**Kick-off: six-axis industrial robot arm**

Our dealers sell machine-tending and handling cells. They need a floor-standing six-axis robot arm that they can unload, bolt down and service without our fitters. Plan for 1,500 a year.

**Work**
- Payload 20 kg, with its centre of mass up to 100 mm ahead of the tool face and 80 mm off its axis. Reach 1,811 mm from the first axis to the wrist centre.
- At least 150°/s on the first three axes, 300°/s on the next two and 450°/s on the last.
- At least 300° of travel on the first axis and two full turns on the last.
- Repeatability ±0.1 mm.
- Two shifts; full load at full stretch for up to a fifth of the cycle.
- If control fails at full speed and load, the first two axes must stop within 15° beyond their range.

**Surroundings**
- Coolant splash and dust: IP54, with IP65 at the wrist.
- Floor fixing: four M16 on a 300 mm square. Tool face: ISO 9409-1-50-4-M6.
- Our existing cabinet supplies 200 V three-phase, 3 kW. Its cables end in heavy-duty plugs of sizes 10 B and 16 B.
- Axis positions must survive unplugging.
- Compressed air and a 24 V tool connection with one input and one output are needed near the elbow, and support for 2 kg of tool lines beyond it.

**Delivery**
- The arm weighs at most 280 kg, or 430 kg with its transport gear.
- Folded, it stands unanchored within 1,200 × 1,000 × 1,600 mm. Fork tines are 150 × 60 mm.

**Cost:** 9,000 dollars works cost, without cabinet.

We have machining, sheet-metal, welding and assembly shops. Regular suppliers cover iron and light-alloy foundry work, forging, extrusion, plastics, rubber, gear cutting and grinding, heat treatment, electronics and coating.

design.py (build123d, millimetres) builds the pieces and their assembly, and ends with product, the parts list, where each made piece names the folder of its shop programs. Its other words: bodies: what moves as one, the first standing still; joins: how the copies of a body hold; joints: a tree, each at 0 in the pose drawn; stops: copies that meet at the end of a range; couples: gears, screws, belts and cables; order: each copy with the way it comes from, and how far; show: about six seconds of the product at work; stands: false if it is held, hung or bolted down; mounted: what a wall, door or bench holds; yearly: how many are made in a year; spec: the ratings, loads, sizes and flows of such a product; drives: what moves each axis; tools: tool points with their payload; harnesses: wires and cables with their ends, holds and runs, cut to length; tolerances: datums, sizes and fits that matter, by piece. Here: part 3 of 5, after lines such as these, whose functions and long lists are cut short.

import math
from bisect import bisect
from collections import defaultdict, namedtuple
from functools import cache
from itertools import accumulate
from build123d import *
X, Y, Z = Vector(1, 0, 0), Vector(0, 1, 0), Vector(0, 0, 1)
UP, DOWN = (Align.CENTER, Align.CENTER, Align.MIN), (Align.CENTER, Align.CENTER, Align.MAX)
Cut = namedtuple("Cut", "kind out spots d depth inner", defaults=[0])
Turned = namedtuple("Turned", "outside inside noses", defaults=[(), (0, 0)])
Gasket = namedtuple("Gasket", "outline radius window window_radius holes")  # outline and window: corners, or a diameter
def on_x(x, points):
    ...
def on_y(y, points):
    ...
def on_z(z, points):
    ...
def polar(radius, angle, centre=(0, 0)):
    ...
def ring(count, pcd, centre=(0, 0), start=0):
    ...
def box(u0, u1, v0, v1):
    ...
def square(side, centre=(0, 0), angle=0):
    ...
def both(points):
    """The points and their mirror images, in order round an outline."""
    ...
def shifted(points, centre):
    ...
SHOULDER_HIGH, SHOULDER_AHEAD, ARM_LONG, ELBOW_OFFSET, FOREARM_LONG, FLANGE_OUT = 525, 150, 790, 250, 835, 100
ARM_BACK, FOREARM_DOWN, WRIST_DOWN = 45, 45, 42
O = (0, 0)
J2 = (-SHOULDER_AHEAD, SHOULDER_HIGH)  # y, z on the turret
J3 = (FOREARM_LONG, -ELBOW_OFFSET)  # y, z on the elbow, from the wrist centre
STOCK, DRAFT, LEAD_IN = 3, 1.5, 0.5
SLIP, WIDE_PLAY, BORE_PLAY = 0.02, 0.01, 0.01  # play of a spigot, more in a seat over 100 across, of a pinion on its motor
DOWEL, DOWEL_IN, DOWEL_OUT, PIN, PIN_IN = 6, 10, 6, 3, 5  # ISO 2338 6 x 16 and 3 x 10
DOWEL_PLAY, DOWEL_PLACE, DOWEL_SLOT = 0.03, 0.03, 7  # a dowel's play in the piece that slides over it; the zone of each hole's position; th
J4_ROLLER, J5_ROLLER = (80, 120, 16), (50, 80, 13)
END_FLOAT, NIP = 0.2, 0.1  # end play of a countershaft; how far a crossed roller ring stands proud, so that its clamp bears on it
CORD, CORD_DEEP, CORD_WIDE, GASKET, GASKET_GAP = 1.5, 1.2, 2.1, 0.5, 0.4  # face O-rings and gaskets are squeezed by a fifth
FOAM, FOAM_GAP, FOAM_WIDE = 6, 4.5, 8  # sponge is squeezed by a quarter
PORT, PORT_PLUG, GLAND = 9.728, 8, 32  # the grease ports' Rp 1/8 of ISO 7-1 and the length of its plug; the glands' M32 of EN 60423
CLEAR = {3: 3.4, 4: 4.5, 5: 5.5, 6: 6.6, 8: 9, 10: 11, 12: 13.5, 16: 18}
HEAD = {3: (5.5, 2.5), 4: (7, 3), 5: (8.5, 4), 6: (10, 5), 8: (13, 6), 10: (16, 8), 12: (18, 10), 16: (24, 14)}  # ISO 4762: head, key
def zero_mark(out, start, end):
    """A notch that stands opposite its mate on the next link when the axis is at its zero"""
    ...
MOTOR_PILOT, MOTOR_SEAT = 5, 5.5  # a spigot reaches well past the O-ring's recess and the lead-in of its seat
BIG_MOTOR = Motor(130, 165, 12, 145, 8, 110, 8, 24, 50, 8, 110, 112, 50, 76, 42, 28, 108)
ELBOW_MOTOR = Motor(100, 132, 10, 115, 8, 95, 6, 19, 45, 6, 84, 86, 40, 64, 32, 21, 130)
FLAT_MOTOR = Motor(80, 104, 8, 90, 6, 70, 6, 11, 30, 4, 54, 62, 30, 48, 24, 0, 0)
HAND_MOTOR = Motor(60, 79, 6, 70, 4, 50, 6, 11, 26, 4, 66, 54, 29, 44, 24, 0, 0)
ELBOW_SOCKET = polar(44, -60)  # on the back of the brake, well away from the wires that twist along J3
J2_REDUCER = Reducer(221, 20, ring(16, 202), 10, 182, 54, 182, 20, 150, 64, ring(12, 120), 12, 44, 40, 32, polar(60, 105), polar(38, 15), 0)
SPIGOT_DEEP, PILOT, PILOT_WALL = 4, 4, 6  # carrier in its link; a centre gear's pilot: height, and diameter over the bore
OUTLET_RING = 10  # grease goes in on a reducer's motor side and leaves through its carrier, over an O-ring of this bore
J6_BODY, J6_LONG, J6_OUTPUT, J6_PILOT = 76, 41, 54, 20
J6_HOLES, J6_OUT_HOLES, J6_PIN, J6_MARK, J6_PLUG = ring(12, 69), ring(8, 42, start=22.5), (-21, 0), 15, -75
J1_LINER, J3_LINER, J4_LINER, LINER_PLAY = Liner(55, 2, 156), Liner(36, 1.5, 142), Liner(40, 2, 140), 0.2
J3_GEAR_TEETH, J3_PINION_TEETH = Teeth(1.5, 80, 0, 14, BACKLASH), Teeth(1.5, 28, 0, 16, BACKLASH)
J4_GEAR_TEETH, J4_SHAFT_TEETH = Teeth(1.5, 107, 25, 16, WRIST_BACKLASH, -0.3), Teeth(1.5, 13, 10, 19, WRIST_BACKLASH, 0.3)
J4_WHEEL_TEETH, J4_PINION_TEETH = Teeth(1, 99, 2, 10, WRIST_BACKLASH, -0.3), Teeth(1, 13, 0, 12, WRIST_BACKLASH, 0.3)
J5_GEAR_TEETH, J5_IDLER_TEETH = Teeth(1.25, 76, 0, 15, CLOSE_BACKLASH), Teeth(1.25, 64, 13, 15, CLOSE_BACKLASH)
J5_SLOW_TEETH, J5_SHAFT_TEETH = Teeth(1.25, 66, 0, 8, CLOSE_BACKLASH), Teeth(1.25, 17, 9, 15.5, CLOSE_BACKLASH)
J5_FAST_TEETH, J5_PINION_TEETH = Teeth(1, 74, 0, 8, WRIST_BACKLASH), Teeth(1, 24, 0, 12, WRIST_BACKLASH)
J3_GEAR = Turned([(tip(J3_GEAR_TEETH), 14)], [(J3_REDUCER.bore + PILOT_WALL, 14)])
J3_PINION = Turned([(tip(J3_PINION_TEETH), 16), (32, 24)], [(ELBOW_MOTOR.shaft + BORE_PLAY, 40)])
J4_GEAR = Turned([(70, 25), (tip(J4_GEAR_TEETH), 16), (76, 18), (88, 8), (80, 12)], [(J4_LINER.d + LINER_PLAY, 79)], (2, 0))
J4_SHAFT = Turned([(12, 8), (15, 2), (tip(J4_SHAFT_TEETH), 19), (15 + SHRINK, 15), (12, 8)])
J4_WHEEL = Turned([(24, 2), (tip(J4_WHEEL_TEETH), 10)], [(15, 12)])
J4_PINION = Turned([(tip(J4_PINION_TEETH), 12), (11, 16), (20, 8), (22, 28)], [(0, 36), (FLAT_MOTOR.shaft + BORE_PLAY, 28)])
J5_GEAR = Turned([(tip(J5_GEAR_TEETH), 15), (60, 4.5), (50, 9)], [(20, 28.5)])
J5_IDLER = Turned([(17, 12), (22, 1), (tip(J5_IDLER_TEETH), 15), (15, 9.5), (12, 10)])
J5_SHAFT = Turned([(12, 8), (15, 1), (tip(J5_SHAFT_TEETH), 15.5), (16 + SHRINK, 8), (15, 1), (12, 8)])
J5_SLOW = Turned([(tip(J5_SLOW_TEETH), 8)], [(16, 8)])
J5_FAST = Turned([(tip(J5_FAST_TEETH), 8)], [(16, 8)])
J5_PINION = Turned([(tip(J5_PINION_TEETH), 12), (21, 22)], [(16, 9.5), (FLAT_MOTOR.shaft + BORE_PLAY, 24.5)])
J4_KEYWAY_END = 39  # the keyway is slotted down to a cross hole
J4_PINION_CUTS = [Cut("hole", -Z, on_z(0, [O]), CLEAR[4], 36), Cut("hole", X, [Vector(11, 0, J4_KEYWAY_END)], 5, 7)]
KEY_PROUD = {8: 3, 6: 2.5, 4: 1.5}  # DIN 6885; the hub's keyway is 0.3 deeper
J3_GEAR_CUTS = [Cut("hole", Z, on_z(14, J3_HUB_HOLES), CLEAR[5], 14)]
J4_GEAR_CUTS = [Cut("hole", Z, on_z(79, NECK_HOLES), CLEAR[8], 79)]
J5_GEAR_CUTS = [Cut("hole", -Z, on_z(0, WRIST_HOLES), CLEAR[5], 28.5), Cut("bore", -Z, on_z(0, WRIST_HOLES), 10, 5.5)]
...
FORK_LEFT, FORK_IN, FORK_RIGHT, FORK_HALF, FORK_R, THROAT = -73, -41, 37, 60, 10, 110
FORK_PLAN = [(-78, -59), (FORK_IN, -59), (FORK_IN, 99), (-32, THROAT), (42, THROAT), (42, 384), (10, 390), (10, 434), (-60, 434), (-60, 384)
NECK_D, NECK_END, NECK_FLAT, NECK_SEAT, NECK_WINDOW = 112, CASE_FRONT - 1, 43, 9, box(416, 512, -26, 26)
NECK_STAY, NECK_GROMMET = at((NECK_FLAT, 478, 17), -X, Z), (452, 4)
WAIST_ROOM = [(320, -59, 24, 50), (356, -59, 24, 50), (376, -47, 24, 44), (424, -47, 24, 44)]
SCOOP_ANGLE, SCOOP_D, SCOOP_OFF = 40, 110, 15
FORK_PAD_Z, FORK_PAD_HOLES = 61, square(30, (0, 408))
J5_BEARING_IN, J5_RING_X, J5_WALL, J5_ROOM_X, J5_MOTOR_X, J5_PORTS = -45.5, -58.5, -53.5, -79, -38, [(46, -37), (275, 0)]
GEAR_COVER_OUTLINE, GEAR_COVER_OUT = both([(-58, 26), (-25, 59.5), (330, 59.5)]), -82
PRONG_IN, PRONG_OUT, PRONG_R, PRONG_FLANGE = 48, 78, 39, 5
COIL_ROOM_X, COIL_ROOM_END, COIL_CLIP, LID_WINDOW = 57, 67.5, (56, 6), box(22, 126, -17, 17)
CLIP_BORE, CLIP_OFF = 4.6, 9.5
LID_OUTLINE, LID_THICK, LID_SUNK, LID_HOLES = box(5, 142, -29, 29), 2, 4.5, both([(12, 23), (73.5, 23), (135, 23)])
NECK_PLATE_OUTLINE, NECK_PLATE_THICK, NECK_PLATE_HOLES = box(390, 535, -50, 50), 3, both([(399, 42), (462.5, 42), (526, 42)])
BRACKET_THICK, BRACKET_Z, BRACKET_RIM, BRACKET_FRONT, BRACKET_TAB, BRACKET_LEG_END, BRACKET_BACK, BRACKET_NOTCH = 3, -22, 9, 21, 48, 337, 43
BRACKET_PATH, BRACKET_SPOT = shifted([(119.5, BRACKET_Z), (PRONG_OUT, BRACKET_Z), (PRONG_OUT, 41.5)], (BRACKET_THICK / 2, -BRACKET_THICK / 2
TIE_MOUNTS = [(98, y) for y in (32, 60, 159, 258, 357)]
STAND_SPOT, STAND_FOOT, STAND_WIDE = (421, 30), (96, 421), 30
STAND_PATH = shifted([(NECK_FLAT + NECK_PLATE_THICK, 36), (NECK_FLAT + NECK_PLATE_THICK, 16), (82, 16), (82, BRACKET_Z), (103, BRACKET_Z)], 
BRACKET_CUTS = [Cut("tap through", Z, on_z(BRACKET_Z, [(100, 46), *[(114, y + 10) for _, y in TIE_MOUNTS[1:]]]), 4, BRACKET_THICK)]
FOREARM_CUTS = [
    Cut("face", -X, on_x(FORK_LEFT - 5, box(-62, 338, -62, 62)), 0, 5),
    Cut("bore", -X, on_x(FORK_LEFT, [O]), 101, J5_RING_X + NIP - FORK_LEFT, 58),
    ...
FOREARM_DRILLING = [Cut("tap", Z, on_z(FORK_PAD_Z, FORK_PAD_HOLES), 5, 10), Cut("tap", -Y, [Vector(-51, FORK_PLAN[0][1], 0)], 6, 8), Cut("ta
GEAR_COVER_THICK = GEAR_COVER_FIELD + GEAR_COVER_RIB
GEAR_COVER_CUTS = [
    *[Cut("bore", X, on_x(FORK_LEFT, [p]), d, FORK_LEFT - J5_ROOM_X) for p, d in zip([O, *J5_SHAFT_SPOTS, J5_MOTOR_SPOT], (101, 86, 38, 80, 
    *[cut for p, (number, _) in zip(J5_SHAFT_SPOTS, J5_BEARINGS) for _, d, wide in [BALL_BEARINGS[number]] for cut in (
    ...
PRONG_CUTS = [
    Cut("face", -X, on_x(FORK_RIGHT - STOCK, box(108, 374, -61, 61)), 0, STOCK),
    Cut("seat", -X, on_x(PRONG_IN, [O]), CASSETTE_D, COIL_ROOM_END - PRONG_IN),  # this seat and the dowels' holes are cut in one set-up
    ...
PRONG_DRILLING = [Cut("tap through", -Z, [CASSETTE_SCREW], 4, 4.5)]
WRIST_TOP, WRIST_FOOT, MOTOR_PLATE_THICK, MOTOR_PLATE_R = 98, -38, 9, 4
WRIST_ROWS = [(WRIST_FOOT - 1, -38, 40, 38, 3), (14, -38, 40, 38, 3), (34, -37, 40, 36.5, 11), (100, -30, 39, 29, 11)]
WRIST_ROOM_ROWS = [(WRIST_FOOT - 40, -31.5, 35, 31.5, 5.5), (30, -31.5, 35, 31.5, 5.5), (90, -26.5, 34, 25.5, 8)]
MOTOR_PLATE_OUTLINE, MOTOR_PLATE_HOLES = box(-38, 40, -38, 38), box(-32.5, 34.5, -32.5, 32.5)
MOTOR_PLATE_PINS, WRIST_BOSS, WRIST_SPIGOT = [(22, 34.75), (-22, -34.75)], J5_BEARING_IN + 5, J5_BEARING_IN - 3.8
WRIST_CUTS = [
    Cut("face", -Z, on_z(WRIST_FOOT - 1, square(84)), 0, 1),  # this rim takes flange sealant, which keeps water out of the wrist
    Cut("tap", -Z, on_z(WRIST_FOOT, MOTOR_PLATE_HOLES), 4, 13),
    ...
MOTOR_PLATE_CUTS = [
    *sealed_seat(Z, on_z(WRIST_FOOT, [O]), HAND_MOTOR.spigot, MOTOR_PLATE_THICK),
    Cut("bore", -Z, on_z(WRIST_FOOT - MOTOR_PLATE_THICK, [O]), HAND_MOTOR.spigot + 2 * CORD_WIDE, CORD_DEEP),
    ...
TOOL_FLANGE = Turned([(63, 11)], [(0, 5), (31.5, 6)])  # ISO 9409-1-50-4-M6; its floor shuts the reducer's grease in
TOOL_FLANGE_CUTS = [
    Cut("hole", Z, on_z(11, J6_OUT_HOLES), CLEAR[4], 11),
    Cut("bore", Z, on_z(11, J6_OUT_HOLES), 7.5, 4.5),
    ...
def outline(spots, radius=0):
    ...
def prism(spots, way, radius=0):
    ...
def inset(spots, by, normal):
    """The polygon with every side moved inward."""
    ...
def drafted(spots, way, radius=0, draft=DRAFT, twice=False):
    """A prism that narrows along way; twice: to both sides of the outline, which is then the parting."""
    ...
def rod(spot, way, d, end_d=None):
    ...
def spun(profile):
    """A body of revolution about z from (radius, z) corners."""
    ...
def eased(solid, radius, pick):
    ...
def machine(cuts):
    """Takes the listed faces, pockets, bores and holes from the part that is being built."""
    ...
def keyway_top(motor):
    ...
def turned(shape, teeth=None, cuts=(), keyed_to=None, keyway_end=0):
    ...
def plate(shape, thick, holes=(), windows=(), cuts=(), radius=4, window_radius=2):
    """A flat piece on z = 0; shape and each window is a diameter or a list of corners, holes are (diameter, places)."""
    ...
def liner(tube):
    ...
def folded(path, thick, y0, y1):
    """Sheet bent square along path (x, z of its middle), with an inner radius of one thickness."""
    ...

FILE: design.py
# ================================================================ elbow
@cache
def elbow_casting():
    front, right = CASE_SEAM - STOCK, CHAMBER_RIGHT + STOCK
    bevel = prism(on_y(front, CHIN_BEVEL), Y * 100)
    with BuildPart() as elbow:
        case = [(right if x == CHAMBER_RIGHT else x, z) for x, z in CASE_OUTLINE]
        add(prism(on_y(front, case), Y * (CASE_BACK - front), CASE_R))
        for y0, y1 in ((670, 690), (714, 736)):
            add(prism(on_z(97, box(-33, 33, y0, y1)), Z * (CASE_PAD_Z + 2.5 - 97), 3))
        boss = prism(on_y(725, box(HOOD_LEFT, HOOD_RIGHT, HOOD_LOW - 6, HOOD_TOP)), Y * (HOOD_FRONT + STOCK - 725), 3)
        add(eased(boss, 2.5, lambda c: c.Y < 726))
        for y in (693, 709):
            add(eased(prism(on_y(y, CASE_RIB), Y * 8), 2, lambda c: c.Z > 48 and c.X > 95 or c.X > 139))
        chamber = [(CHAMBER_LEFT, -142), (CHAMBER_LEFT, CHAMBER_ROOF), (HOOD_LEFT, CHAMBER_ROOF), (HOOD_LEFT, HOOD_LOW), (right, HOOD_LOW), (right, CHAMBER_LOW), (-30, CHAMBER_LOW)]
        add(prism(on_y(CASE_BACK, chamber), Y * (CHAMBER_BACK - CASE_BACK), 3))
        add(prism(on_x(CHIN_LEFT, CHIN_OUTLINE), X * (CHIN_RIGHT - CHIN_LEFT), 4) - bevel)
        add(prism(on_z(HOOD_LOW, box(HOOD_LEFT + HOOD_RELIEF, HOOD_RIGHT, CHAMBER_BACK - 4, HOOD_BACK)), Z * -7, 3))  # the hood's shelf
        add(prism(on_z(HOOD_LOW, box(74, 147, HOOD_BACK - 12, HOOD_BACK - HOOD_THICK)), Z * 11, 3))
        add(prism(on_z(HOOD_LOW, box(70, 152, 784, 844)), Z * 9, 16))  # a kerb keeps what gets under the hood out of the chamber
        add(prism(on_x(HOOD_RIGHT - HOOD_THICK, box(HOOD_FRONT - 4, HOOD_SIDE_SCREW.Y + 7, HOOD_LOW - 4, HOOD_SIDE_SCREW.Z + 7)), X * -6.5, 3))
        add(at((J3_FACE, *J3), X) * spun([(0, -STOCK), (98, -STOCK), (98, 26), (94, 30), (78, 32), (74, J3_MOTOR_X - J3_FACE - 1), (0, J3_MOTOR_X - J3_FACE - 1)]))
        add(prism(on_y(764, J3_BRIDGE), Y * (CHAMBER_BACK - 764), 4))
        add(rod((J3_FACE, *J3_MOTOR_SPOT), X * 50, J3_PINION_BOSS))
        add(prism(inset(on_x(J3_SEAT_X, J3_COVER_OUTLINE), -5, X), X * -25, J3_COVER_R + 5))
        add(prism(on_x(J3_SEAT_X, box(766, CHAMBER_BACK, -215, -180)), X * -25))
        land = prism(on_z(FOAM_GAP, box(-100, 149, 781, CHAMBER_BACK - 0.5)), Z * 10, 3) - prism(on_z(FOAM_GAP, box(-110, 137, 793.5, 840)), Z * 10, 2)
        add([J3_COVER_TOP * land, J3_COVER_TOP * prism(on_z(FOAM_GAP, box(-100, J3_SEAT_X + SEAL_BLOCK_LONG, 766, 814)), Z * 10, 3)])
        add(prism(on_x(J3_COVER_SCREW.X - 8, J3_COVER_LUG), X * 16, 3))
        add(prism(on_x(J3_MOTOR_X - 22, box(915, 965, -334, -310.5)), X * (22 + 2 * STOCK + FOAM_GAP), 3))  # lug for the cover's ear
        room = [(-60, -134), (-60, -80), (69, -80), (69, -54), (200, -54), (200, -177), (4, -177), (4, -134)]  # wiring chamber
        add(prism(on_y(750, room), Y * 91, 6), mode=Mode.SUBTRACT)
        add(prism(on_x(-31, [(689, -112), (689, -152), (708, -177), (742, -177), (742, -134), (760, -134), (760, -112)]), X * 157, 4) - Pos(7, 0, 6) * bevel, mode=Mode.SUBTRACT)
        add(prism(on_x(10, box(730, 760, -177, -125)), X * 116), mode=Mode.SUBTRACT)
        add(prism(on_z(-60, box(76, 146, 790, 838)), Z * 30, 10), mode=Mode.SUBTRACT)
        add(prism(on_z(-170, box(83, 117, 796, 838)), Z * -20, 12), mode=Mode.SUBTRACT)
        add(CAP_GLAND * rod(Z * 20, Z * 20, ROOF_HOLE - 2 * STOCK), mode=Mode.SUBTRACT)
        add(rod((0, front, 0), Y * 22, 162), mode=Mode.SUBTRACT)
        add(rod((0, front, 0), Y * 80, 98), mode=Mode.SUBTRACT)
        add(rod((J4_SHAFT_SPOT[0], front, J4_SHAFT_SPOT[1]), Y * 36, 100), mode=Mode.SUBTRACT)
        add(rod((J3_FACE - STOCK, *J3), X * 40, 124), mode=Mode.SUBTRACT)
        add(rod((J3_FACE, *J3), X * 70, 38), mode=Mode.SUBTRACT)
    return elbow.part


ELBOW_DRILLING = [
    Cut("tap", Y, on_y(J4_RING_Y - NIP, J4_RETAINER_HOLES), 6, 15),
    Cut("tap through", Y, on_y(HOOD_BACK - HOOD_THICK, HOOD_HOLES), 5, 10.5),
    Cut("tap through", -X, on_x(HOOD_LEFT, SKIRT_HOLES), 5, 9),
    Cut("tap through", X, [HOOD_SIDE_SCREW - X * HOOD_THICK], 5, 6.5),
    Cut("tap", -Y, [J3_COVER_SCREW], 5, 10),
    Cut("tap through", Y, [J3_PORT], PORT, 10),
]


def make_elbow_housing():
    with BuildPart() as elbow:
        add(elbow_casting())
        machine(ELBOW_CUTS + ELBOW_DRILLING)
    return elbow.part


CASE_COVER_CUTS = [
    Cut("seat", Y, on_y(CASE_SEAM, [O]), 90, 10),
    Cut("bore", Y, on_y(CASE_SEAM - 10, [O]), 74, 2),
    Cut("seat", Y, on_y(CASE_SEAM, [J4_SHAFT_SPOT]), 28, 8 + END_FLOAT),
    Cut("bore", Y, on_y(CASE_SEAM - 8 - END_FLOAT, [J4_SHAFT_SPOT]), 22, 1),
    Cut("hole", Y, on_y(CASE_SEAM, CASE_HOLES), CLEAR[6], CASE_SEAM - CASE_FRONT),
    Cut("ream", Y, on_y(CASE_SEAM, CASE_DOWELS), DOWEL + DOWEL_PLAY, DOWEL_OUT + 1),
    zero_mark(-Y, *on_y(CASE_FRONT, [(0, NECK_D / 2), (0, NECK_D / 2 + 10)])),
]


def make_gear_case_cover():
    with BuildPart() as cover:
        add(prism(on_y(CASE_FRONT, CASE_OUTLINE), Y * (CASE_SEAM - CASE_FRONT), CASE_R))
        machine(CASE_COVER_CUTS)
    return cover.part


# The three covers that carry bearings sit metal to metal, on anaerobic flange sealant; plain lids have gaskets
PANEL_GASKET = Gasket(PANEL_OUTLINE, 4, PANEL_WINDOW, 12, [(CLEAR[5], PANEL_HOLES)])
HUB_GASKET = Gasket(HUB_PAD - 2, 0, HUB_OPENING + 2, 0, [(CLEAR[5], HUB_COVER_HOLES)])
SIDE_GASKET = Gasket([SIDE_OUTLINE[0], (CASE_BACK, 3), (CASE_BACK, HOOD_LOW - 1), (851, HOOD_LOW - 1), *SIDE_OUTLINE[4:]], 5, box(750, 841, -177, -54), 6, [(CLEAR[5], SIDE_HOLES)])
LID_GASKET = Gasket(LID_OUTLINE, 6, LID_WINDOW, 10, [(CLEAR[4], LID_HOLES)])
NECK_GASKET = Gasket(NECK_PLATE_OUTLINE, 3, NECK_WINDOW, 12, [(CLEAR[5], NECK_PLATE_HOLES), (CLEAR[4], [STAND_SPOT])])

CAP_GASKET = Gasket(square(J4_CAP_SIDE), J4_CAP_R, 76, 0, [(CLEAR[4], J4_LID_HOLES)])
COIL_SHIELD = Gasket(CASSETTE_D - 1, 0, 8, 0, [])  # a clear film on the floor of the prong's bore, which is the lid of the coil's cup


def gasket(g):
    return plate(g.outline, GASKET, g.holes, [g.window], radius=g.radius, window_radius=g.window_radius)


def make_panel_gasket():
    return gasket(PANEL_GASKET)


def make_hub_gasket():
    return gasket(HUB_GASKET)


def make_side_gasket():
    return gasket(SIDE_GASKET)


def make_lid_gasket():
    return gasket(LID_GASKET)


def make_neck_gasket():
    return gasket(NECK_GASKET)


def make_cap_gasket():
    return gasket(CAP_GASKET)


def make_coil_shield():
    return gasket(COIL_SHIELD)


def hood_paths():
    """The middle of the sheet across the hood, and along it over the back flap."""
    half = HOOD_THICK / 2
    left, right, top, low = HOOD_LEFT + half, HOOD_RIGHT - half, HOOD_TOP - half, HOOD_LOW + 0.3
    return [(left, low + HOOD_SHORT), (left, top), (right, top), (right, low)], [(HOOD_BACK - 20, top), (HOOD_BACK - half, top), (HOOD_BACK - half, low)]


def make_j4_hood():
    t, (across, along) = HOOD_THICK, hood_paths()
    with BuildPart() as hood:
        add(folded(across, t, HOOD_EDGE, HOOD_BACK - HOOD_RELIEF))
        add(folded(along, t, HOOD_RELIEF - HOOD_RIGHT, -HOOD_RELIEF - HOOD_LEFT).rotate(Axis.Z, 90))
        machine([Cut("hole", Y, on_y(HOOD_BACK, HOOD_HOLES), CLEAR[6], t), Cut("hole", -X, [HOOD_SCREW], CLEAR[6], t), Cut("hole", X, [HOOD_SIDE_SCREW], CLEAR[6], t)])
    return hood.part


def make_hood_skirt():
    return plate(SKIRT_OUTLINE, HOOD_THICK, [(CLEAR[5], SKIRT_HOLES), (CLEAR[6], [(HOOD_SCREW.Y, HOOD_SCREW.Z)])])


def j3_cover_body(wall):
    spots = inset(on_x(J3_COVER_X, J3_COVER_OUTLINE), wall, X)
    solid = drafted(spots, X * (J3_COVER_END - J3_COVER_X - wall), J3_COVER_R - wall, J3_COVER_DRAFT)
    return eased(solid, 10 - wall, lambda c: c.X > J3_COVER_END - wall - 1)


def j3_cover_ear():
    return drafted(on_x(J3_COVER_X, J3_COVER_EAR), X * 3, 3)


J3_COVER_DRILLING = [Cut("hole", -Y, [Vector(J3_COVER_SCREW.X, 772, J3_COVER_SCREW.Z)], CLEAR[6], 5)]


def j3_cover_moulding():
    with BuildPart() as cover:
        add([j3_cover_body(0), j3_cover_ear()])
        machine([Cut("hole", X, on_x(J3_COVER_X + 3, J3_EAR_HOLES), CLEAR[5], 3)])
        add(j3_cover_body(MOULD_WALL), mode=Mode.SUBTRACT)
        add([prism(on_z(CHAMBER_LOW, J3_COVER_STEP), Z * -130), prism(on_z(CHAMBER_LOW, J3_COVER_SLOT), Z * -30)], mode=Mode.SUBTRACT)
    return cover.part


def make_j3_motor_cover():
    with BuildPart() as cover:
        add(j3_cover_moulding())
        machine(J3_COVER_DRILLING)
    return cover.part


def make_seal_block():
    return plate(SEAL_BLOCK, SEAL_BLOCK_LONG, radius=0)


def socket_cover_body(wall):
    w, h, high = SOCKET_COVER
    solid = drafted(on_z(0, box(wall - w / 2, w / 2 - wall, wall - h / 2, h / 2 - wall)), Z * (high - wall), 3.5 - wall, 0.6)
    return eased(solid, 3 - wall, lambda c: c.Z > high - wall - 0.1)


def make_socket_cover():
    with BuildPart() as cover:
        add(socket_cover_body(0))
        add(socket_cover_body(MOULD_WALL), mode=Mode.SUBTRACT)
        with Locations(*on_z(SOCKET_COVER[2], SOCKET_COVER_HOLES)):
            Hole(CLEAR[5] / 2, MOULD_WALL)
        add(prism(on_y(0, SOCKET_COVER_SLOT), Y * -SOCKET_COVER[1]), mode=Mode.SUBTRACT)
    return cover.part


SIDE_CUTS = [Cut("tap through", Z, on_z(SIDE_THICK, square(22, TOOL_SOCKET)), 3, SIDE_THICK)]


def make_side_plate():
    return plate(SIDE_OUTLINE, SIDE_THICK, [(CLEAR[5], SIDE_HOLES + shifted(SOCKET_COVER_HOLES, TOOL_SOCKET)), (19, [TOOL_SOCKET])], cuts=SIDE_CUTS, radius=5)


def make_j3_pipe():
    return turned(J3_PIPE)


def make_j3_liner():
    return liner(J3_LINER)


def make_j3_centre_gear():
    return turned(J3_GEAR, J3_GEAR_TEETH, J3_GEAR_CUTS)


def make_j3_pinion():
    return turned(J3_PINION, J3_PINION_TEETH, keyed_to=ELBOW_MOTOR)


def make_j4_gear():
    return turned(J4_GEAR, J4_GEAR_TEETH, J4_GEAR_CUTS)


def make_j4_liner():
    return liner(J4_LINER)


def make_j4_pinion_shaft():
    return turned(J4_SHAFT, J4_SHAFT_TEETH)


def make_j4_wheel():
    return turned(J4_WHEEL, J4_WHEEL_TEETH)


def make_j4_pinion():
    return turned(J4_PINION, J4_PINION_TEETH, J4_PINION_CUTS, FLAT_MOTOR, J4_KEYWAY_END)


def make_j4_clamp_ring():
    return turned(J4_CLAMP, cuts=J4_CLAMP_CUTS)


def make_j4_retainer():
    return turned(J4_RETAINER, cuts=J4_RETAINER_CUTS)


def make_j4_cap():
    with BuildPart() as cap:
        add(prism(on_y(J4_CAP_Y, square(J4_CAP_SIDE)), Y * J4_CAP_LONG, J4_CAP_R))
        machine(J4_CAP_CUTS + J4_CAP_DRILLING)
    return cap.part


def make_j4_lid():
    return plate(square(J4_CAP_SIDE), J4_LID_THICK, [(CLEAR[4], J4_LID_HOLES)], radius=J4_CAP_R)


# ================================================================ forearm
@cache
def forearm_outside():
    with BuildPart() as forearm:
        add(drafted(on_z(0, FORK_PLAN), Z * 70, 2.5, twice=True))
        side = both([(-FORK_HALF, 25), (-25, FORK_HALF), (360, FORK_HALF), (440, FORK_HALF - 6)])
        add(prism(on_x(-80, side), X * 125, FORK_R), mode=Mode.INTERSECT)
        neck = rod((0, 376, 0), Y * (NECK_END + 20 - 376), NECK_D) + prism(on_y(380, box(0, 52, -52, 52)), Y * 160, 3)
        flat = NECK_FLAT + STOCK + 1.5
        add(neck & drafted(on_z(0, [(-70, 370), (flat, 370), (flat, 541), (62, 572), (62, NECK_END + 4.5), (-70, NECK_END + 4.5)]), Z * 70, twice=True))
        add(drafted(on_z(50, box(-23, 23, 385, 431)), Z * (FORK_PAD_Z + 2 - 50), 3, 5))
        for hand in (1, -1):
            start = polar(SCOOP_OFF, hand * (SCOOP_ANGLE + 90), polar(95, hand * SCOOP_ANGLE))
            add(rod((0, *start), Vector(0, *polar(110, hand * SCOOP_ANGLE)), SCOOP_D) & prism(on_x(-32, square(500)), X * 100), mode=Mode.SUBTRACT)
    return forearm.part


@cache
def forearm_rooms():
    with BuildPart() as room:
        add(prism(on_y(142, box(J5_MOTOR_X + STOCK, 24, -50, 50)), Y * 205, 8))
        add(prism(on_y(305, box(-64, 0, -50, 50)), Y * 26, 8))
        add(prism(on_x(0, box(142, 347, -44, 44)), X * 70, 10))
        add(Solid.make_loft([outline(on_y(y, box(left, right, -half, half)), 8).outer_wire() for y, left, right, half in WAIST_ROOM], ruled=True))
        add(rod((-6, 384, 0), Y * 232, 86))
        add(rod((0, 600, 0), Y * 85, 34))
        add(prism(on_x(0, NECK_WINDOW), X * 70, 12))
    gear_room = prism(on_x(-100, box(76, 293, -41, 41)), X * 43.5, 12) + prism(on_x(-100, box(25, 100, -41, 41)), X * 37, 12)
    return room.part, gear_room + rod((-100, 0, 0), X * 38.5, 94) + rod((-100, 0, 0), X * 52, 62)


def make_forearm():
    with BuildPart() as forearm:
        add(forearm_outside())
        for room in forearm_rooms():
            add(room, mode=Mode.SUBTRACT)
        machine(FOREARM_CUTS + FOREARM_DRILLING)
    return forearm.part


def make_gear_cover():
    with BuildPart() as cover:
        add(prism(on_x(FORK_LEFT, GEAR_COVER_OUTLINE), X * -GEAR_COVER_THICK, FORK_R))
        machine(GEAR_COVER_CUTS)
    return cover.part


@cache
def prong_outside():
    foot, top = FORK_RIGHT - STOCK, PRONG_OUT
    with BuildPart() as cover:
        add(drafted(on_x(foot, both([(THROAT, 36), (130, 57), (372, 57)])), X * (STOCK + PRONG_FLANGE + 1), 5, 3))
        bulge = [outline(on_x(x, both([(THROAT + 1 + lean, 30), (122, 46 - lean), (back, 46 - lean)])), 7).outer_wire() for x, lean, back in ((foot + 1, 0, 371), (top, 1.5, 362))]
        add(eased(Solid.make_loft(bulge, ruled=True), 4, lambda c: c.X > top - 0.1))
        for y in (166, 304):
            add(drafted(on_x(foot + 1, box(y - 13, y + 13, -56, 56)), X * 18, 3, 5))
        with BuildSketch(Plane.YZ.offset(PRONG_IN)):
            Circle(PRONG_R)
            Rectangle(130, 2 * PRONG_R, align=(Align.MIN, Align.CENTER))
        extrude(amount=top - PRONG_IN, taper=DRAFT)
    return cover.part


@cache
def prong_room():
    with BuildPart() as room:
        add(prism(on_x(10, box(148, 354, -41, 41)), X * (PRONG_OUT - 15), 8))
        add(prism(on_x(10, box(122, 170, -30, 30)), X * 57, 8))
        add(rod((FORK_RIGHT, 0, 0), X * (COIL_ROOM_END - 2 - FORK_RIGHT), CASSETTE_D - 2 * STOCK))
        add(prism(on_x(COIL_ROOM_X, both([(18, 28), (68, 18), (170, 18)])), X * (COIL_ROOM_END - COIL_ROOM_X)))
        add(prism(on_x(60, LID_WINDOW), X * 36, 10))
    return room.part


def make_prong_cover():
    with BuildPart() as cover:
        add(prong_outside())
        add(prong_room(), mode=Mode.SUBTRACT)
        machine(PRONG_CUTS + PRONG_DRILLING)
    return cover.part


def make_prong_lid():
    return plate(LID_OUTLINE, LID_THICK, [(CLEAR[4], LID_HOLES)], radius=6)


NECK_PLATE_CUTS = [Cut("tap through", Z, on_z(NECK_PLATE_THICK, [(p.Y, p.Z) for p in stay_holes(NECK_STAY)]), 5, NECK_PLATE_THICK)]


def make_neck_plate():
    return plate(NECK_PLATE_OUTLINE, NECK_PLATE_THICK, [(CLEAR[5], NECK_PLATE_HOLES), (CLEAR[4], [STAND_SPOT]), (26, [NECK_GROMMET])], cuts=NECK_PLATE_CUTS, radius=3)


def make_cable_bracket():
    t = BRACKET_THICK
    with BuildPart() as bracket:
        add(folded(BRACKET_PATH, t, BRACKET_FRONT, BRACKET_BACK))
        add(prism(on_x(PRONG_OUT - 1, box(BRACKET_TAB, BRACKET_BACK, BRACKET_RIM, 50)), X * 5), mode=Mode.SUBTRACT)
        add(prism(on_x(BRACKET_NOTCH, box(BRACKET_LEG_END, BRACKET_BACK, -50, 50)), X * -10), mode=Mode.SUBTRACT)
        machine([Cut("hole", X, on_x(PRONG_OUT + t, [BRACKET_SPOT]), CLEAR[4], t), Cut("hole", Z, on_z(BRACKET_Z, [*TIE_MOUNTS, STAND_FOOT]), CLEAR[4], t), *BRACKET_CUTS])
    return bracket.part


def make_bracket_stand():
    t = BRACKET_THICK
    with BuildPart() as stand:
        add(folded(STAND_PATH, t, STAND_SPOT[0] - STAND_WIDE / 2, STAND_SPOT[0] + STAND_WIDE / 2))
        machine([Cut("hole", X, on_x(STAND_PATH[0][0] + t / 2, [STAND_SPOT]), CLEAR[4], t), Cut("hole", Z, on_z(BRACKET_Z + t, [STAND_FOOT]), CLEAR[4], t)])
    return stand.part


def make_j5_gear():
    return turned(J5_GEAR, J5_GEAR_TEETH, J5_GEAR_CUTS)


def make_j5_idler():
    return turned(J5_IDLER, J5_IDLER_TEETH)


def make_j5_pinion_shaft():
    return turned(J5_SHAFT, J5_SHAFT_TEETH)


def make_j5_slow_wheel():
    return turned(J5_SLOW, J5_SLOW_TEETH)


def make_j5_fast_wheel():
    return turned(J5_FAST, J5_FAST_TEETH)


def make_j5_pinion():
    return turned(J5_PINION, J5_PINION_TEETH, keyed_to=FLAT_MOTOR)


def make_j5_retainer():
    return turned(J5_RETAINER, cuts=J5_RETAINER_CUTS)


def make_j5_seal_ring():
    return turned(J5_SEAL_RING)


def make_j5_seal_sleeve():
    return turned(J5_SLEEVE)


def make_j5_carrier():
    return turned(J5_CARRIER)


def make_coil_cup():
    return turned(COIL_CUP, cuts=COIL_CUP_CUTS)


def make_lead_guide():
    return turned(LEAD_GUIDE, cuts=LEAD_GUIDE_CUTS + LEAD_GUIDE_DRILLING)


# ================================================================ wrist
def wrist_loft(rows, radius):
    return Solid.make_loft([outline(on_z(z, both([(x1, y - c), (x1 - c, y), (x0 + c, y), (x0, y - c)])), radius).outer_wire() for z, x0, x1, y, c in rows], ruled=True)


@cache
def wrist_outside():
    with BuildPart() as wrist:
        add(wrist_loft(WRIST_ROWS, 3))
        add(rod((-60, 0, 0), X * 120, 2 * WRIST_TOP), mode=Mode.INTERSECT)
        add(rod((WRIST_BOSS - 1, 0, 0), X * 8, 68))
        add(rod((WRIST_SPIGOT - 1, 0, 0), X * 12, J5_ROLLER[0] + 2))
        add(rod((34, 0, 0), X * (WRIST_SIDE + 1 - 34), 34))
        add(rod((34, 0, 0), X * (TRUNNION_END + 1 - 34), 28))
    return wrist.part


def wrist_room():
    return wrist_loft(WRIST_ROOM_ROWS, 2)


def make_wrist_body():
    with BuildPart() as wrist:
        add(wrist_outside())
        add(wrist_room(), mode=Mode.SUBTRACT)
        machine(WRIST_CUTS)
    return wrist.part


def make_motor_plate():
    with BuildPart() as piece:
        add(prism(on_z(WRIST_FOOT, MOTOR_PLATE_OUTLINE), Z * -MOTOR_PLATE_THICK, MOTOR_PLATE_R))
        machine(MOTOR_PLATE_CUTS)
    return piece.part


def make_tool_flange():
    return turned(TOOL_FLANGE, cuts=TOOL_FLANGE_CUTS)


# ================================================================ bought pieces
def make_screw(d, length):  # ISO 4762
    head, key = HEAD[d]
    with BuildPart() as screw:
        add(spun([(0, -length), (0.4 * d, -length), (d / 2, 0.1 * d - length), (d / 2, 0), (head / 2, 0), (head / 2, 0.9 * d), (head / 2 - 0.1 * d, d), (0, d)]))
        with BuildSketch(Plane.XY.offset(d)):
            RegularPolygon(key / 2, 6, major_radius=False)
        extrude(amount=-0.55 * d, mode=Mode.SUBTRACT)
    return screw.part


def make_button_screw(d, length):  # ISO 7380
    rim, key = {4: (3.8, 2.5), 5: (4.75, 3), 6: (5.25, 4)}[d]
    with BuildPart() as screw:
        add(spun([(0, -length), (0.4 * d, -length), (d / 2, 0.1 * d - length), (d / 2, 0), (rim, 0), (rim, 0.1 * d), (0.79 * rim, 0.37 * d), (0.42 * d, 0.55 * d), (0, 0.55 * d)]))
        with BuildSketch(Plane.XY.offset(0.55 * d)):
            RegularPolygon(key / 2, 6, major_radius=False)
        extrude(amount=-0.35 * d, mode=Mode.SUBTRACT)
    return screw.part


def make_sunk_screw(d, length):  # ISO 10642
    with BuildPart() as screw:
        add(spun([(0, -length), (0.4 * d, -length), (d / 2, 0.1 * d - length), (d / 2, -0.62 * d), (1.12 * d, 0), (0, 0)]))
        with BuildSketch():
            RegularPolygon(d / 3, 6, major_radius=False)
        extrude(amount=-0.44 * d, mode=Mode.SUBTRACT)
    return screw.part


def make_lock_nut(d):  # ISO 10511
    across, steel, high = {4: (7, 3.2, 5), 5: (8, 4.7, 6.2)}[d]
    with BuildPart() as nut:
        with BuildSketch():
            RegularPolygon(across / 2, 6, major_radius=False)
        extrude(amount=steel)
        add(rod(Z * steel, Z * (high - steel), 0.94 * across, 0.8 * across))
        Hole(d / 2)
    return nut.part


def make_clinch_nut():
    with BuildPart() as nut:
        add(spun([(2.5, -0.9), (CLINCH_HOLE / 2, -0.9), (CLINCH_HOLE / 2, 0), (4.35, 0), (4.35, 2), (2.5, 2)]))
    return nut.part


def make_bung():
    with BuildPart() as bung:
        Cone(4.6, 4.9, 6, align=UP)
    return bung.part


def make_washer(bore, outside, thick):
    with BuildPart() as washer:
        Cylinder(outside / 2, thick, align=UP)
        Hole(bore / 2)
    return washer.part


def make_dowel(d, length):  # ISO 2338
    return turned(Turned([(d, length)]))


def make_grommet():
    t = NECK_PLATE_THICK
    with BuildPart() as grommet:
        add(spun([(0, -1.5), (13.5, -1.5), (14, 0), (13, 0), (13, t), (14.5, t), (14, t + 1), (11, t + 1), (11, 0), (0, 0)]))
    return grommet.part


def make_cable_boot():  # covers the loose wires above J1 and sheds what would run down the pipe
    r, neck, top = BOOT_SEAT / 2, BOOT_NECK / 2, BOOT_HIGH
    with BuildPart() as boot:
        add(spun([(r - 3, -8), (r - 0.5, -8), (r + 0.7, -6), (r + 0.7, 0), (r + 1.5, 0), (r + 1.5, 3), (neck + 3, top - 12), (neck + 3, top), (neck, top), (neck, top - 12), (r - 3, 3)]))
    return boot.part


def make_standoff(d, length, across):
    with BuildPart() as post:
        with BuildSketch():
            RegularPolygon(across / 2, 6, major_radius=False)
        extrude(amount=length)
        Cylinder(d / 2, 2 * d, align=DOWN)
        with Locations((0, 0, length)):
            Hole(d / 2, 2 * d + 1)
    return post.part


def make_eye_bolt():  # DIN 580 M12
    with BuildPart() as bolt:
        add(spun([(0, -20.5), (5, -20.5), (6, -19.5), (6, 0), (15, 0), (15, 4.5), (3.4, 10), (0, 10)]))
        with Locations(Location((0, 0, 26), (90, 0, 0))):
            Torus(21, 5)
    return bolt.part


def make_stator(m):
    """Flange on z = 0, shaft toward +z, sockets toward +x."""
    with BuildPart() as stator:
        Box(m.square, m.square, m.stator, align=DOWN)
        Cylinder(m.corner / 2, m.stator, align=DOWN, mode=Mode.INTERSECT)
        notch = m.pcd / 2 - HEAD[m.screw][0] / 2 - 1
        with Locations((0, 0, -m.flange)), PolarLocations(notch + m.square / 2, 4, 45):
            Box(m.square, m.square, m.stator, align=DOWN, mode=Mode.SUBTRACT)
        with PolarLocations(m.pcd / 2, 4, 45):
            Hole(CLEAR[m.screw] / 2)
        add(spun([(0, 0), (m.spigot / 2 - SLIP / 2, 0), (m.spigot / 2 - SLIP / 2, MOTOR_PILOT - LEAD_IN), (m.spigot / 2 - LEAD_IN, MOTOR_PILOT), (0, MOTOR_PILOT)]))
        Cylinder(0.6 * m.shaft + 0.03, 3 * m.stator, mode=Mode.SUBTRACT)
        add(spun(box(0, m.square / 4 + 0.5, 8 - m.stator, -12)), mode=Mode.SUBTRACT)
        if m is BIG_MOTOR:
            add(prism(on_z(34 - m.socket_at, box(m.square / 2 - 1, m.square / 2 + m.socket + 2, -m.socket / 2, m.socket / 2)), Z * -22, 3))
            add(rod(power_socket(m)[0], Z * 14, m.socket - 5))
    return stator.part


def power_socket(m):
    """The middle of the socket's mouth, and the way out."""
    if m is ELBOW_MOTOR:
        return Vector(*ELBOW_SOCKET, -m.socket_at), -Z
    if m is BIG_MOTOR:
        return Vector(m.square / 2 + m.socket / 2 + 2, 0, -m.socket_at), -Z
    return Vector(m.brake / 2 + 4, 0, -m.stator - m.brake_long / 2), X


def encoder_socket(m):
    if m is ELBOW_MOTOR:
        return Vector(0, 0, -m.stator - m.brake_long - m.cap_long - 10), -Z
    return Vector(m.cap / 2 + (10 if m.socket else 2), 0, -m.stator - m.brake_long - m.cap_long / 2), X


def make_brake(m):
    with BuildPart() as brake:
        add(spun(box(0.6 * m.shaft + 0.5, m.brake / 2, -m.stator - m.brake_long, -m.stator)))
        add(spun(box(0, 0.36 * m.brake + 0.5, -m.stator - 8.2, -m.stator - 3.8)), mode=Mode.SUBTRACT)
        if m is FLAT_MOTOR:
            add(rod(power_socket(m)[0], X * -8, 16))
        if m is ELBOW_MOTOR:
            add(rod(power_socket(m)[0], Z * 30, m.socket - 4))
    return brake.part


def make_encoder(m):
    top = -m.stator - m.brake_long
    with BuildPart() as encoder:
        with Locations((0, 0, top)):
            Cylinder(m.cap / 2, m.cap_long, align=DOWN)
        fillet(encoder.edges().sort_by(Axis.Z)[0], 4)
        add(spun(box(0, m.cap / 3 + 1, top - 9, top)), mode=Mode.SUBTRACT)
        if m is not HAND_MOTOR:
            mouth, out = encoder_socket(m)
            add(rod(mouth, out * (-12 if m.socket else -4), 14 if m.socket else 11))
    return encoder.part

def make_rotor(m):
    """Shaft, magnets, brake disc and code disc; the key comes fitted, and the shaft's end is tapped."""
    r, top = m.shaft / 2, -m.stator - m.brake_long
    with BuildPart() as rotor:
        add(spun([(0, top - 7), (1.2 * r, top - 7), (1.2 * r, m.shoulder), (r, m.shoulder), (r, m.shaft_long - LEAD_IN), (r - LEAD_IN, m.shaft_long), (0, m.shaft_long)]))
        add([spun(box(0, m.square / 4, 8.1 - m.stator, -12.1)), spun(box(0, 0.36 * m.brake, -m.stator - 8, -m.stator - 4)), spun(box(0, m.cap / 3, top - 7, top - 5))])
        add(prism(on_x(r / 2, box(-m.key / 2 + 0.01, m.key / 2 - 0.01, m.shoulder + 3, m.shaft_long - 2)), X * (r / 2 + KEY_PROUD[m.key]), 0.45 * m.key))
        with Locations((0, 0, m.shaft_long)):
            Hole(m.key / 2, 3 * m.key)
    return rotor.part


def make_reducer_case(r):
    """The flange's seat on z = 0, the spigot toward +z, the carrier toward -z."""
    inner, spigot, groove = r.carrier / 2 + 0.05, (r.spigot - SLIP) / 2, r.spigot / 2 - 1.6
    with BuildPart() as case:
        add(spun([(inner, -r.body_long), (r.body / 2 - 1, -r.body_long), (r.body / 2, 1 - r.body_long), (r.body / 2, -r.flange_thick), (r.flange / 2, -r.flange_thick), (r.flange / 2, 0),
                  (spigot, 0), (spigot, 2), (groove, 2), (groove, 4.8), (spigot, 4.8), (spigot, r.spigot_long - 1), (spigot - 1, r.spigot_long), (inner, r.spigot_long),
                  (inner, -3.95), (inner + 5, -3.95), (inner + 5, 9.95 - r.body_long), (inner, 9.95 - r.body_long)]))
        out = Vector(*polar(1, r.mark))
        machine([Cut("hole", Z, on_z(0, r.holes), CLEAR[r.screw], r.flange_thick), zero_mark(out, *[out * (r.body / 2) + Z * (up - r.body_long) for up in (-2, 10)])])
    return case.part


def make_reducer_carrier(r):
    outer, seat = (r.carrier - SLIP) / 2, r.hub / 2 + 0.05
    with BuildPart() as carrier:
        add(spun([(r.bore / 2, -r.length), (outer - 1, -r.length), (outer, 1 - r.length), (outer, 10 - r.body_long), (outer + 5, 10 - r.body_long), (outer + 5, -4), (outer, -4), (outer, r.spigot_long - 1),
                  (seat, r.spigot_long - 1), (seat, -3.95), (seat + 3, -3.95), (seat + 3, -10.05), (r.bore / 2, -10.05)]))
        machine([Cut("hole", -Z, on_z(-r.length, spots), d, depth)
                 for spots, d, depth in ((r.taps, r.tap, 2 * r.tap), ([r.outlet], 8, r.length + r.spigot_long))])
        with BuildSketch(Plane((*r.dowel, -r.length), x_dir=Vector(*r.dowel), z_dir=Z)):
            SlotOverall(DOWEL_SLOT, DOWEL + SLIP)
        extrude(amount=DOWEL_OUT + 2, mode=Mode.SUBTRACT)
    return carrier.part


def make_reducer_sleeve(r, holes, thread):
    pilot = (r.bore + PILOT_WALL - SLIP) / 2
    with BuildPart() as sleeve:
        add(spun([(r.bore / 2, -10), (r.hub / 2 + 3, -10), (r.hub / 2 + 3, -4), (r.hub / 2, -4), (r.hub / 2, r.hub_out), (pilot, r.hub_out), (pilot, r.hub_out + PILOT), (r.bore / 2, r.hub_out + PILOT)]))
        machine([Cut("hole", Z, on_z(r.hub_out, holes), thread, 16)])
    return sleeve.part


def keyed_bore(m, z0, z1):
    add(spun(box(0, m.shaft / 2 + 0.01, z0, z1)), mode=Mode.SUBTRACT)
    add(prism(on_z(z0, box(0, keyway_top(m), -m.key / 2, m.key / 2)), Z * (z1 - z0)), mode=Mode.SUBTRACT)
    add(spun(box(0, CLEAR[m.key] / 2, -100, 100)), mode=Mode.SUBTRACT)


def make_j2_input_gear():
    r, top = J2_REDUCER.hub / 2, J2_MOTOR_X - J2_FACE - BIG_MOTOR.shoulder
    with BuildPart() as gear:
        add(spun([(0, -10), (r - 1, -10), (r, -9), (r, top), (0, top)]))
        keyed_bore(BIG_MOTOR, -3, top)
    return gear.part


def make_j6_case():
    """The seat on z = 0, the output toward -z."""
    inner, outer = J6_OUTPUT / 2 + 0.05, J6_BODY / 2
    plug = Plane((*polar(outer, J6_PLUG), -17), z_dir=(*polar(1, J6_PLUG), 0))  # the grease plug comes fitted
    with BuildPart() as case:
        add(spun([(inner, -J6_LONG), (outer, -J6_LONG), (outer, -26.4), (outer - 0.4, -26), (outer, -25.6), (outer, 0), (25 - SLIP / 2, 0), (25 - SLIP / 2, 3), (22, 3), (22, -3), (inner, -3),
                  (inner, -27.95), (inner + 2, -27.95), (inner + 2, -35.05), (inner, -35.05)]))
        machine([Cut("hole", Z, on_z(0, J6_HOLES), CLEAR[4], J6_LONG), Cut("bore", -Z, on_z(-J6_LONG, J6_HOLES), 8, 4.5),
                 zero_mark(-Z, *on_z(-J6_LONG, [polar(r, J6_MARK) for r in (30, outer + 2)])), Cut("spigot", plug.z_dir, [plug.origin], 12, 1.2, 10)])
        with BuildSketch(plug):
            RegularPolygon(2, 6, major_radius=False)
        extrude(amount=-3, mode=Mode.SUBTRACT)
    return case.part


def make_j6_output():
    r = J6_OUTPUT / 2
    with BuildPart() as output:
        add(spun([(6, -J6_LONG - 4), (J6_PILOT / 2 - SLIP / 2, -J6_LONG - 4), (J6_PILOT / 2 - SLIP / 2, -J6_LONG - 1), (r, -J6_LONG - 1), (r, -35), (r + 2, -35), (r + 2, -28), (r, -28), (r, -4), (r - 1.5, -4), (r - 1.5, -28), (6, -28)]))
        machine([Cut("hole", -Z, on_z(-J6_LONG - 1, J6_OUT_HOLES), 4, 12), Cut("hole", -Z, on_z(-J6_LONG - 1, [J6_PIN]), PIN + SLIP, PIN_IN + 1)])
    return output.part


def make_j6_wave_generator():
    r, top = J6_OUTPUT / 2 - 1.55, MOTOR_PLATE_THICK - HAND_MOTOR.shoulder
    with BuildPart() as generator:
        add(spun([(0, -21), (9, -21), (9, -14), (r, -14), (r, -5), (10, -5), (10, top), (0, top)]))
        keyed_bore(HAND_MOTOR, -18, top)
    return generator.part


def make_roller_outer(bore, outside, wide):
    p, h, c = (bore + outside) / 4 - 0.1, 3.5, wide / 2
    with BuildPart() as outer:
        add(spun([(p, 0), (outside / 2 - 0.6, 0), (outside / 2, 0.6), (outside / 2, wide - 0.6), (outside / 2 - 0.6, wide), (p, wide), (p, c + h), (p + h, c), (p, c - h)]))
    return outer.part


def make_roller_inner(bore, outside, wide):
    p, h, c = (bore + outside) / 4 - 0.35, 3.5, wide / 2
    with BuildPart() as inner:
        add(spun([(bore / 2, 0.6), (bore / 2 + 0.6, 0), (p - 0.25, 0), (p - 0.25, c - h), (p, c - h), (p + h, c), (p, c + h), (p - 0.25, c + h), (p - 0.25, wide), (bore / 2 + 0.6, wide), (bore / 2, wide - 0.6)]))
    return inner.part


def make_ball_outer(bore, outside, wide):
    return make_washer(bore + 0.32 * (outside - bore) + 0.1, outside, wide)


def make_ball_inner(bore, outside, wide):
    return make_washer(bore, bore + 0.32 * (outside - bore), wide)


def make_lip_seal(bore, outside, wide):  # DIN 3760 A; the grease side is +z
    r, h = bore / 2, (outside - bore) / 2
    case = [(0.93, 0), (1, 0.1), (1, 0.9), (0.93, 1), (0.76, 1), (0.72, 0.95), (0.72, 0.28)]
    lip = [(0.3, 0.28), (0.25, 0.42), (0.3, 0.56), (0.3, 0.76), (0.36, 0.8), (0.36, 0.88), (0.3, 0.95), (0.23, 0.95), (0, 0.72), (0.205, 0.28), (0.22, 0)]
    with BuildPart() as seal:
        add(spun([(r + a * h, b * wide) for a, b in case] + [(r + a * wide, b * wide) for a, b in lip]))
    return seal.part


def make_o_ring(bore, cord):
    with BuildPart() as seal:
        Torus((bore + cord) / 2, cord / 2)
    return seal.part


def make_cable_gland(bore):  # in two halves
    r = GLAND / 2
    with BuildPart() as gland:
        add(spun([(0, -7), (r, -7), (r, 12), (13, 12), (13, 17), (12, 18), (0, 18)]))
        with BuildSketch(Plane.XY, Plane.XY.offset(7)):
            RegularPolygon(18, 6, major_radius=False)
        extrude(amount=5)
        Hole(bore / 2)
    return gland.part


def make_cable_entry(bore):  # in two halves
    rim, neck = ENTRY_HOLE / 2 + 12, SLEEVE_CUFF / 2
    with BuildPart() as entry:
        add(spun([(bore / 2, 0), (rim, 0), (rim, ENTRY_FLANGE), (neck, ENTRY_FLANGE), (neck, 19), (neck - 3, 22), (bore / 2, 22)]))
        machine([Cut("hole", Z, on_z(ENTRY_FLANGE, ENTRY_HOLES), CLEAR[5], ENTRY_FLANGE)])
    return entry.part


def make_roof_grommet():  # its collar grips the nose of the J4 cap's gland
    r = ROOF_HOLE / 2
    with BuildPart() as grommet:
        add(spun([(12.6, 13.5), (15, 13.5), (15, 3), (r + 4, 2), (r + 4, 0), (r + 0.5, 0), (r + 0.5, -ROOF_THICK), (r + 2, -ROOF_THICK), (r - 1, -ROOF_THICK - 3), (12.6, -ROOF_THICK - 3)]))
    return grommet.part


def make_sponge_strip():
    """One length, from the seal block round the J3 cover's rim and round its slot back to the block"""
    rim, top = on_x(J3_SEAT_X, J3_COVER_OUTLINE), on_z(FOAM_GAP, J3_STRIP)
    outer, inner = (prism(inset(rim, by, X), X * FOAM, J3_COVER_R - by) for by in ((MOULD_WALL - FOAM_WIDE) / 2, (MOULD_WALL + FOAM_WIDE) / 2))
    with BuildPart() as strip:
        add(outer - inner - prism(on_x(J3_SEAT_X, box(760, J3_STRIP[2][1] - FOAM_WIDE, -220, -180)), X * FOAM))
        add(J3_COVER_TOP * (prism(top, Z * -FOAM) - prism(inset(top, FOAM_WIDE, Z), Z * -FOAM)))
        split(bisect_by=Plane.YZ.offset(J3_SEAT_X))
        add(prism(on_x(J3_SEAT_X, box(760, SEAL_BLOCK[-1][0], -320, -180)), X * SEAL_BLOCK_LONG), mode=Mode.SUBTRACT)
    return strip.part


def make_set_screw(d, length, key):  # ISO 4026; also the DIN 906 plug, without its taper
    with BuildPart() as screw:
        add(spun([(0, -length), (d / 2 - 0.75, -length), (d / 2, 0.75 - length), (d / 2, 0), (0, 0)]))
        with BuildSketch():
            RegularPolygon(key / 2, 6, major_radius=False)
        extrude(amount=-length / 2, mode=Mode.SUBTRACT)
    return screw.part


def make_air_fitting():
    with BuildPart() as fitting:
        add(spun([(0, -14), (6, -14), (6, 30), (4.5, 30), (4.5, 32), (6, 32), (6, 34), (0, 34)]))
        with BuildSketch(Plane.XY, Plane.XY.offset(21)):
            RegularPolygon(8, 6, major_radius=False)
        extrude(amount=6)
        Hole(1.7)
    return fitting.part


def make_base_socket(s):
    (w, h), half, (columns, rows, *pitches, pin) = s.window, s.flange / 2, s.pins
    with BuildPart() as socket:
        add(prism(on_z(0, box(-21.5, 21.5, -half, half)), Z * 4, 4))
        add(prism(on_z(0, box(-21, 21, 10.5 - half, half - 10.5)), Z * 28, 5))
        Box(w - 1, h - 1, 12, align=DOWN)
        add(prism(on_z(28, box(-18, 18, 13.5 - half, half - 13.5)), Z * -12, 3), mode=Mode.SUBTRACT)
        with Locations((0, 0, 16)), GridLocations(*pitches, columns, rows):
            Cylinder(pin / 2, 9, align=UP)
        machine([Cut("hole", Z, on_z(4, s.holes), CLEAR[4], 4)])
    return socket.part


def make_tool_socket():
    with BuildPart() as socket:
        add(prism(on_z(0, square(30)), Z * 2, 3))
        add(spun([(0, -10), (9, -10), (9, 18), (7, 18), (7, 8), (0, 8)]))
        machine([Cut("hole", Z, on_z(2, square(22)), CLEAR[3], 2)])
    return socket.part


def make_battery_box():
    with BuildPart() as case:
        add(prism(on_z(0, box(-34, 34, -32, 32)), Z * 19, 3))
        add(prism(on_z(0, box(-44, 44, -6, 6)), Z * 3, 3))
        add(rod((0, BATTERY_SPOT[1] - BATTERY_LEAD[1], 0), Z * -(PANEL_THICK + 1), 9))  # its bush keeps the leads off the panel's edge
        machine([Cut("hole", Z, on_z(3, BATTERY_HOLES), CLEAR[4], 3)])
    return case.part


def make_tie_mount():
    with BuildPart() as mount:
        add(prism(on_z(0, square(14)), Z * 4, 1.5))
        with Locations((0, 5, 2), (0, -5, 2)):
            Box(14, 1.5, 1.5, mode=Mode.SUBTRACT)
        with Locations((0, 0, 4)):
            CounterBoreHole(CLEAR[4] / 2, 4, 2)
    return mount.part


def make_lead_clip():
    r = CLIP_BORE / 2 + 1
    with BuildPart() as clip:
        with BuildSketch(Plane.YZ):
            Polygon(*box(-CLIP_OFF, 5, 0, 2), align=None)
            with Locations((-CLIP_OFF, r)):
                Circle(r)
                Circle(CLIP_BORE / 2, mode=Mode.SUBTRACT)
        extrude(amount=4.5, both=True)
        Hole(CLEAR[4] / 2)
    return clip.part


SLEEVE_ENDS = Plane(LOOP_GLAND), Plane((ARM_OUT - ARM_CRANK - GASKET_GAP - HUB_COVER_THICK - ENTRY_FLANGE, 0, ARM_LONG), z_dir=-X)


def loop_path():
    start, end = SLEEVE_ENDS
    return Edge.make_spline([start.offset(22).origin, *map(Vector, LOOP), end.offset(22).origin], tangents=[start.z_dir, -end.z_dir], scale=False)


def make_cable_sleeve():
    """Fabric that lies in folds, gathered at its ends round the gland and the entry."""
    path, across, sections = loop_path(), Z, []
    rings = [(path @ (k / SLEEVE_FOLDS), path % (k / SLEEVE_FOLDS), SLEEVE_D / 2 - 1.2 * (k % 2 == 0)) for k in range(SLEEVE_FOLDS + 1)]
    first, last = ([(seat.offset(along).origin, seat.z_dir * hand, SLEEVE_CUFF / 2 + 1) for along in (12, 1)] for seat, hand in zip(SLEEVE_ENDS, (1, -1)))
    for p, t, r in (*first[::-1], *rings, *last):
        across = (across - t * across.dot(t)).normalized()
        sections.append((Plane(p, x_dir=across, z_dir=t), r))
    outer, inner = ([Edge.make_circle(r - wall, plane) for plane, r in sections] for wall in (0, 1))
    circles = outer + inner[::-1]
    with BuildPart() as sleeve:
        add(Solid(Shell([Face.make_surface_from_curves(a, b) for a, b in zip(circles, circles[1:] + circles[:1])])).fix(), clean=False)
    return sleeve.part


# ================================================================ where each piece sits, in the order of assembly
FLOOR = Pos(0, 0, PLATE_THICK)
ARM = FLOOR * Pos(0, *J2) * Rot(-ARM_BACK, 0, 0)
FORE = ARM * Pos(0, 0, ARM_LONG) * Rot(ARM_BACK + FOREARM_DOWN, 0, 0) * Pos(0, -FOREARM_LONG, ELBOW_OFFSET)
HAND = FORE * Rot(WRIST_DOWN - 90, 0, 0)
PANEL = FLOOR * at((0, PANEL_Y + GASKET_GAP + PANEL_THICK, 0), -Y, X)
PLACES, BODIES, STEPS, SCREWS, PRESSED = defaultdict(list), defaultdict(list), defaultdict(list), {}, []


def spot(frame, *point):
    return [round(v, 3) for v in (frame * Pos(Vector(*point))).position]


def way(frame, direction):
    return [round(v, 6) for v in (frame * Pos(direction)).position - frame.position]


def copies(name, link, frame, places):
    names = [f"{name}-{len(PLACES[name]) + k + 1}" for k in range(len(places))]
    PLACES[name] += [frame * place for place in places]
    BODIES[link] += names
    return names


def placed(name, piece):
    return [place * piece for place in PLACES[name]]


def bring(group, names, frame, side, travel, first=None):
    """first: a short move that takes the pieces off their seat before they leave toward side."""
    moves = {"path": [way(frame, first), way(frame, side * travel)]} if first else {"from": way(frame, side), "travel": travel}
    STEPS[group].append({"put": names, **moves} if STEPS[group] else {"put": names})


def put(group, name, link, frame, places, side, travel, pressed=None, first=None):
    """pressed: the copy that grips them."""
    names = copies(name, link, frame, places if isinstance(places, list) else [places])
    bring(group, names, frame, side, travel, first)
    PRESSED.extend((copy, pressed) for copy in names if pressed)


def mount(group, other, frame, side, travel):
    """Fits what was built aside."""
    STEPS[group].append({"group": other, "steps": STEPS[other]})
    bring(group, ["@" + other], frame, side, travel)


def screw(group, link, frame, d, length, spots, side, kind="Screw", travel=0):
    name = f"{kind} M{d}x{length}"
    SCREWS[name] = {"Screw": "ISO4762", "Bright screw": "ISO4762", "Button screw": "ISO7380", "Sunk screw": "ISO10642"}[kind] + f" M{d}x{length}"
    put(group, name, link, frame, [at(p, side) for p in spots], side, travel or length + 2)


def mesh(one, turn, other, toward):
    """How far a gear stands turned that lies toward that angle from its mate."""
    return toward + 180 - 180 / other.count - (turn - toward) * one.count / other.count


def motor(axis, size, link, frame, seat, shaft_toward, cap_turn=0):
    """Starts the group of one axis' motor."""
    shaft = at(seat.position, Plane(seat).z_dir, shaft_toward)
    names = [copies(f"{size} motor {part}", owner, frame, [place])[0] for part, owner, place in (
        ("stator", link, seat), ("brake", link, seat), ("encoder", link, seat * Rot(0, 0, cap_turn)), ("rotor", f"{axis} rotor", shaft))]
    bring(f"{axis} motor", names, frame, Z, 0)


def face_ring(group, bore, link, mouth):
    """An O-ring in the recess that lies toward +z of mouth."""
    put(group, f"O-ring {bore}", link, mouth, Pos(0, 0, CORD_DEEP / 2), -Z, 15)


def seal_bolts(group, link, frame, spots, side):
    """Close a gear room's grease inlet and outlet."""
    put(group, "Sealing ring", link, frame, [at(p, side) for p in spots], side, 10)
    screw(group, link, frame, 8, 10, [p + side for p in spots], side)


def port_plug(group, link, mouth):
    put(group, "Taper plug", link, mouth, Pos(0, 0, -LEAD_IN), Z, 12)


def earth_screw(group, link, face):
    """Takes one ring lug; the face under its serrated washer is masked from the paint."""
    put(group, "Earth lock washer", link, face, HERE, Z, 10)
    put(group, "Earth screw", link, face, Pos(0, 0, LOCK_WASHER), Z, 10)


def carrier_seat(group, r, link, seat, casting):
    """The dowel that clocks a reducer's carrier, and the O-ring of its grease outlet."""
    put(group, "Dowel", link, seat, Pos(*r.dowel, -DOWEL_IN), Z, 20, pressed=casting)
    face_ring(group, OUTLET_RING, link, seat * at((*r.outlet, 0), -Z))


def bolt_motor(group, axis, m, link, seat, length, travel):
    face_ring(group, m.spigot, link, seat)
    mount(group, f"{axis} motor", seat, -Z, travel)
    screw(group, link, seat, m.screw, length, on_z(-m.flange, ring(4, m.pcd, start=45)), -Z, travel=m.stator)
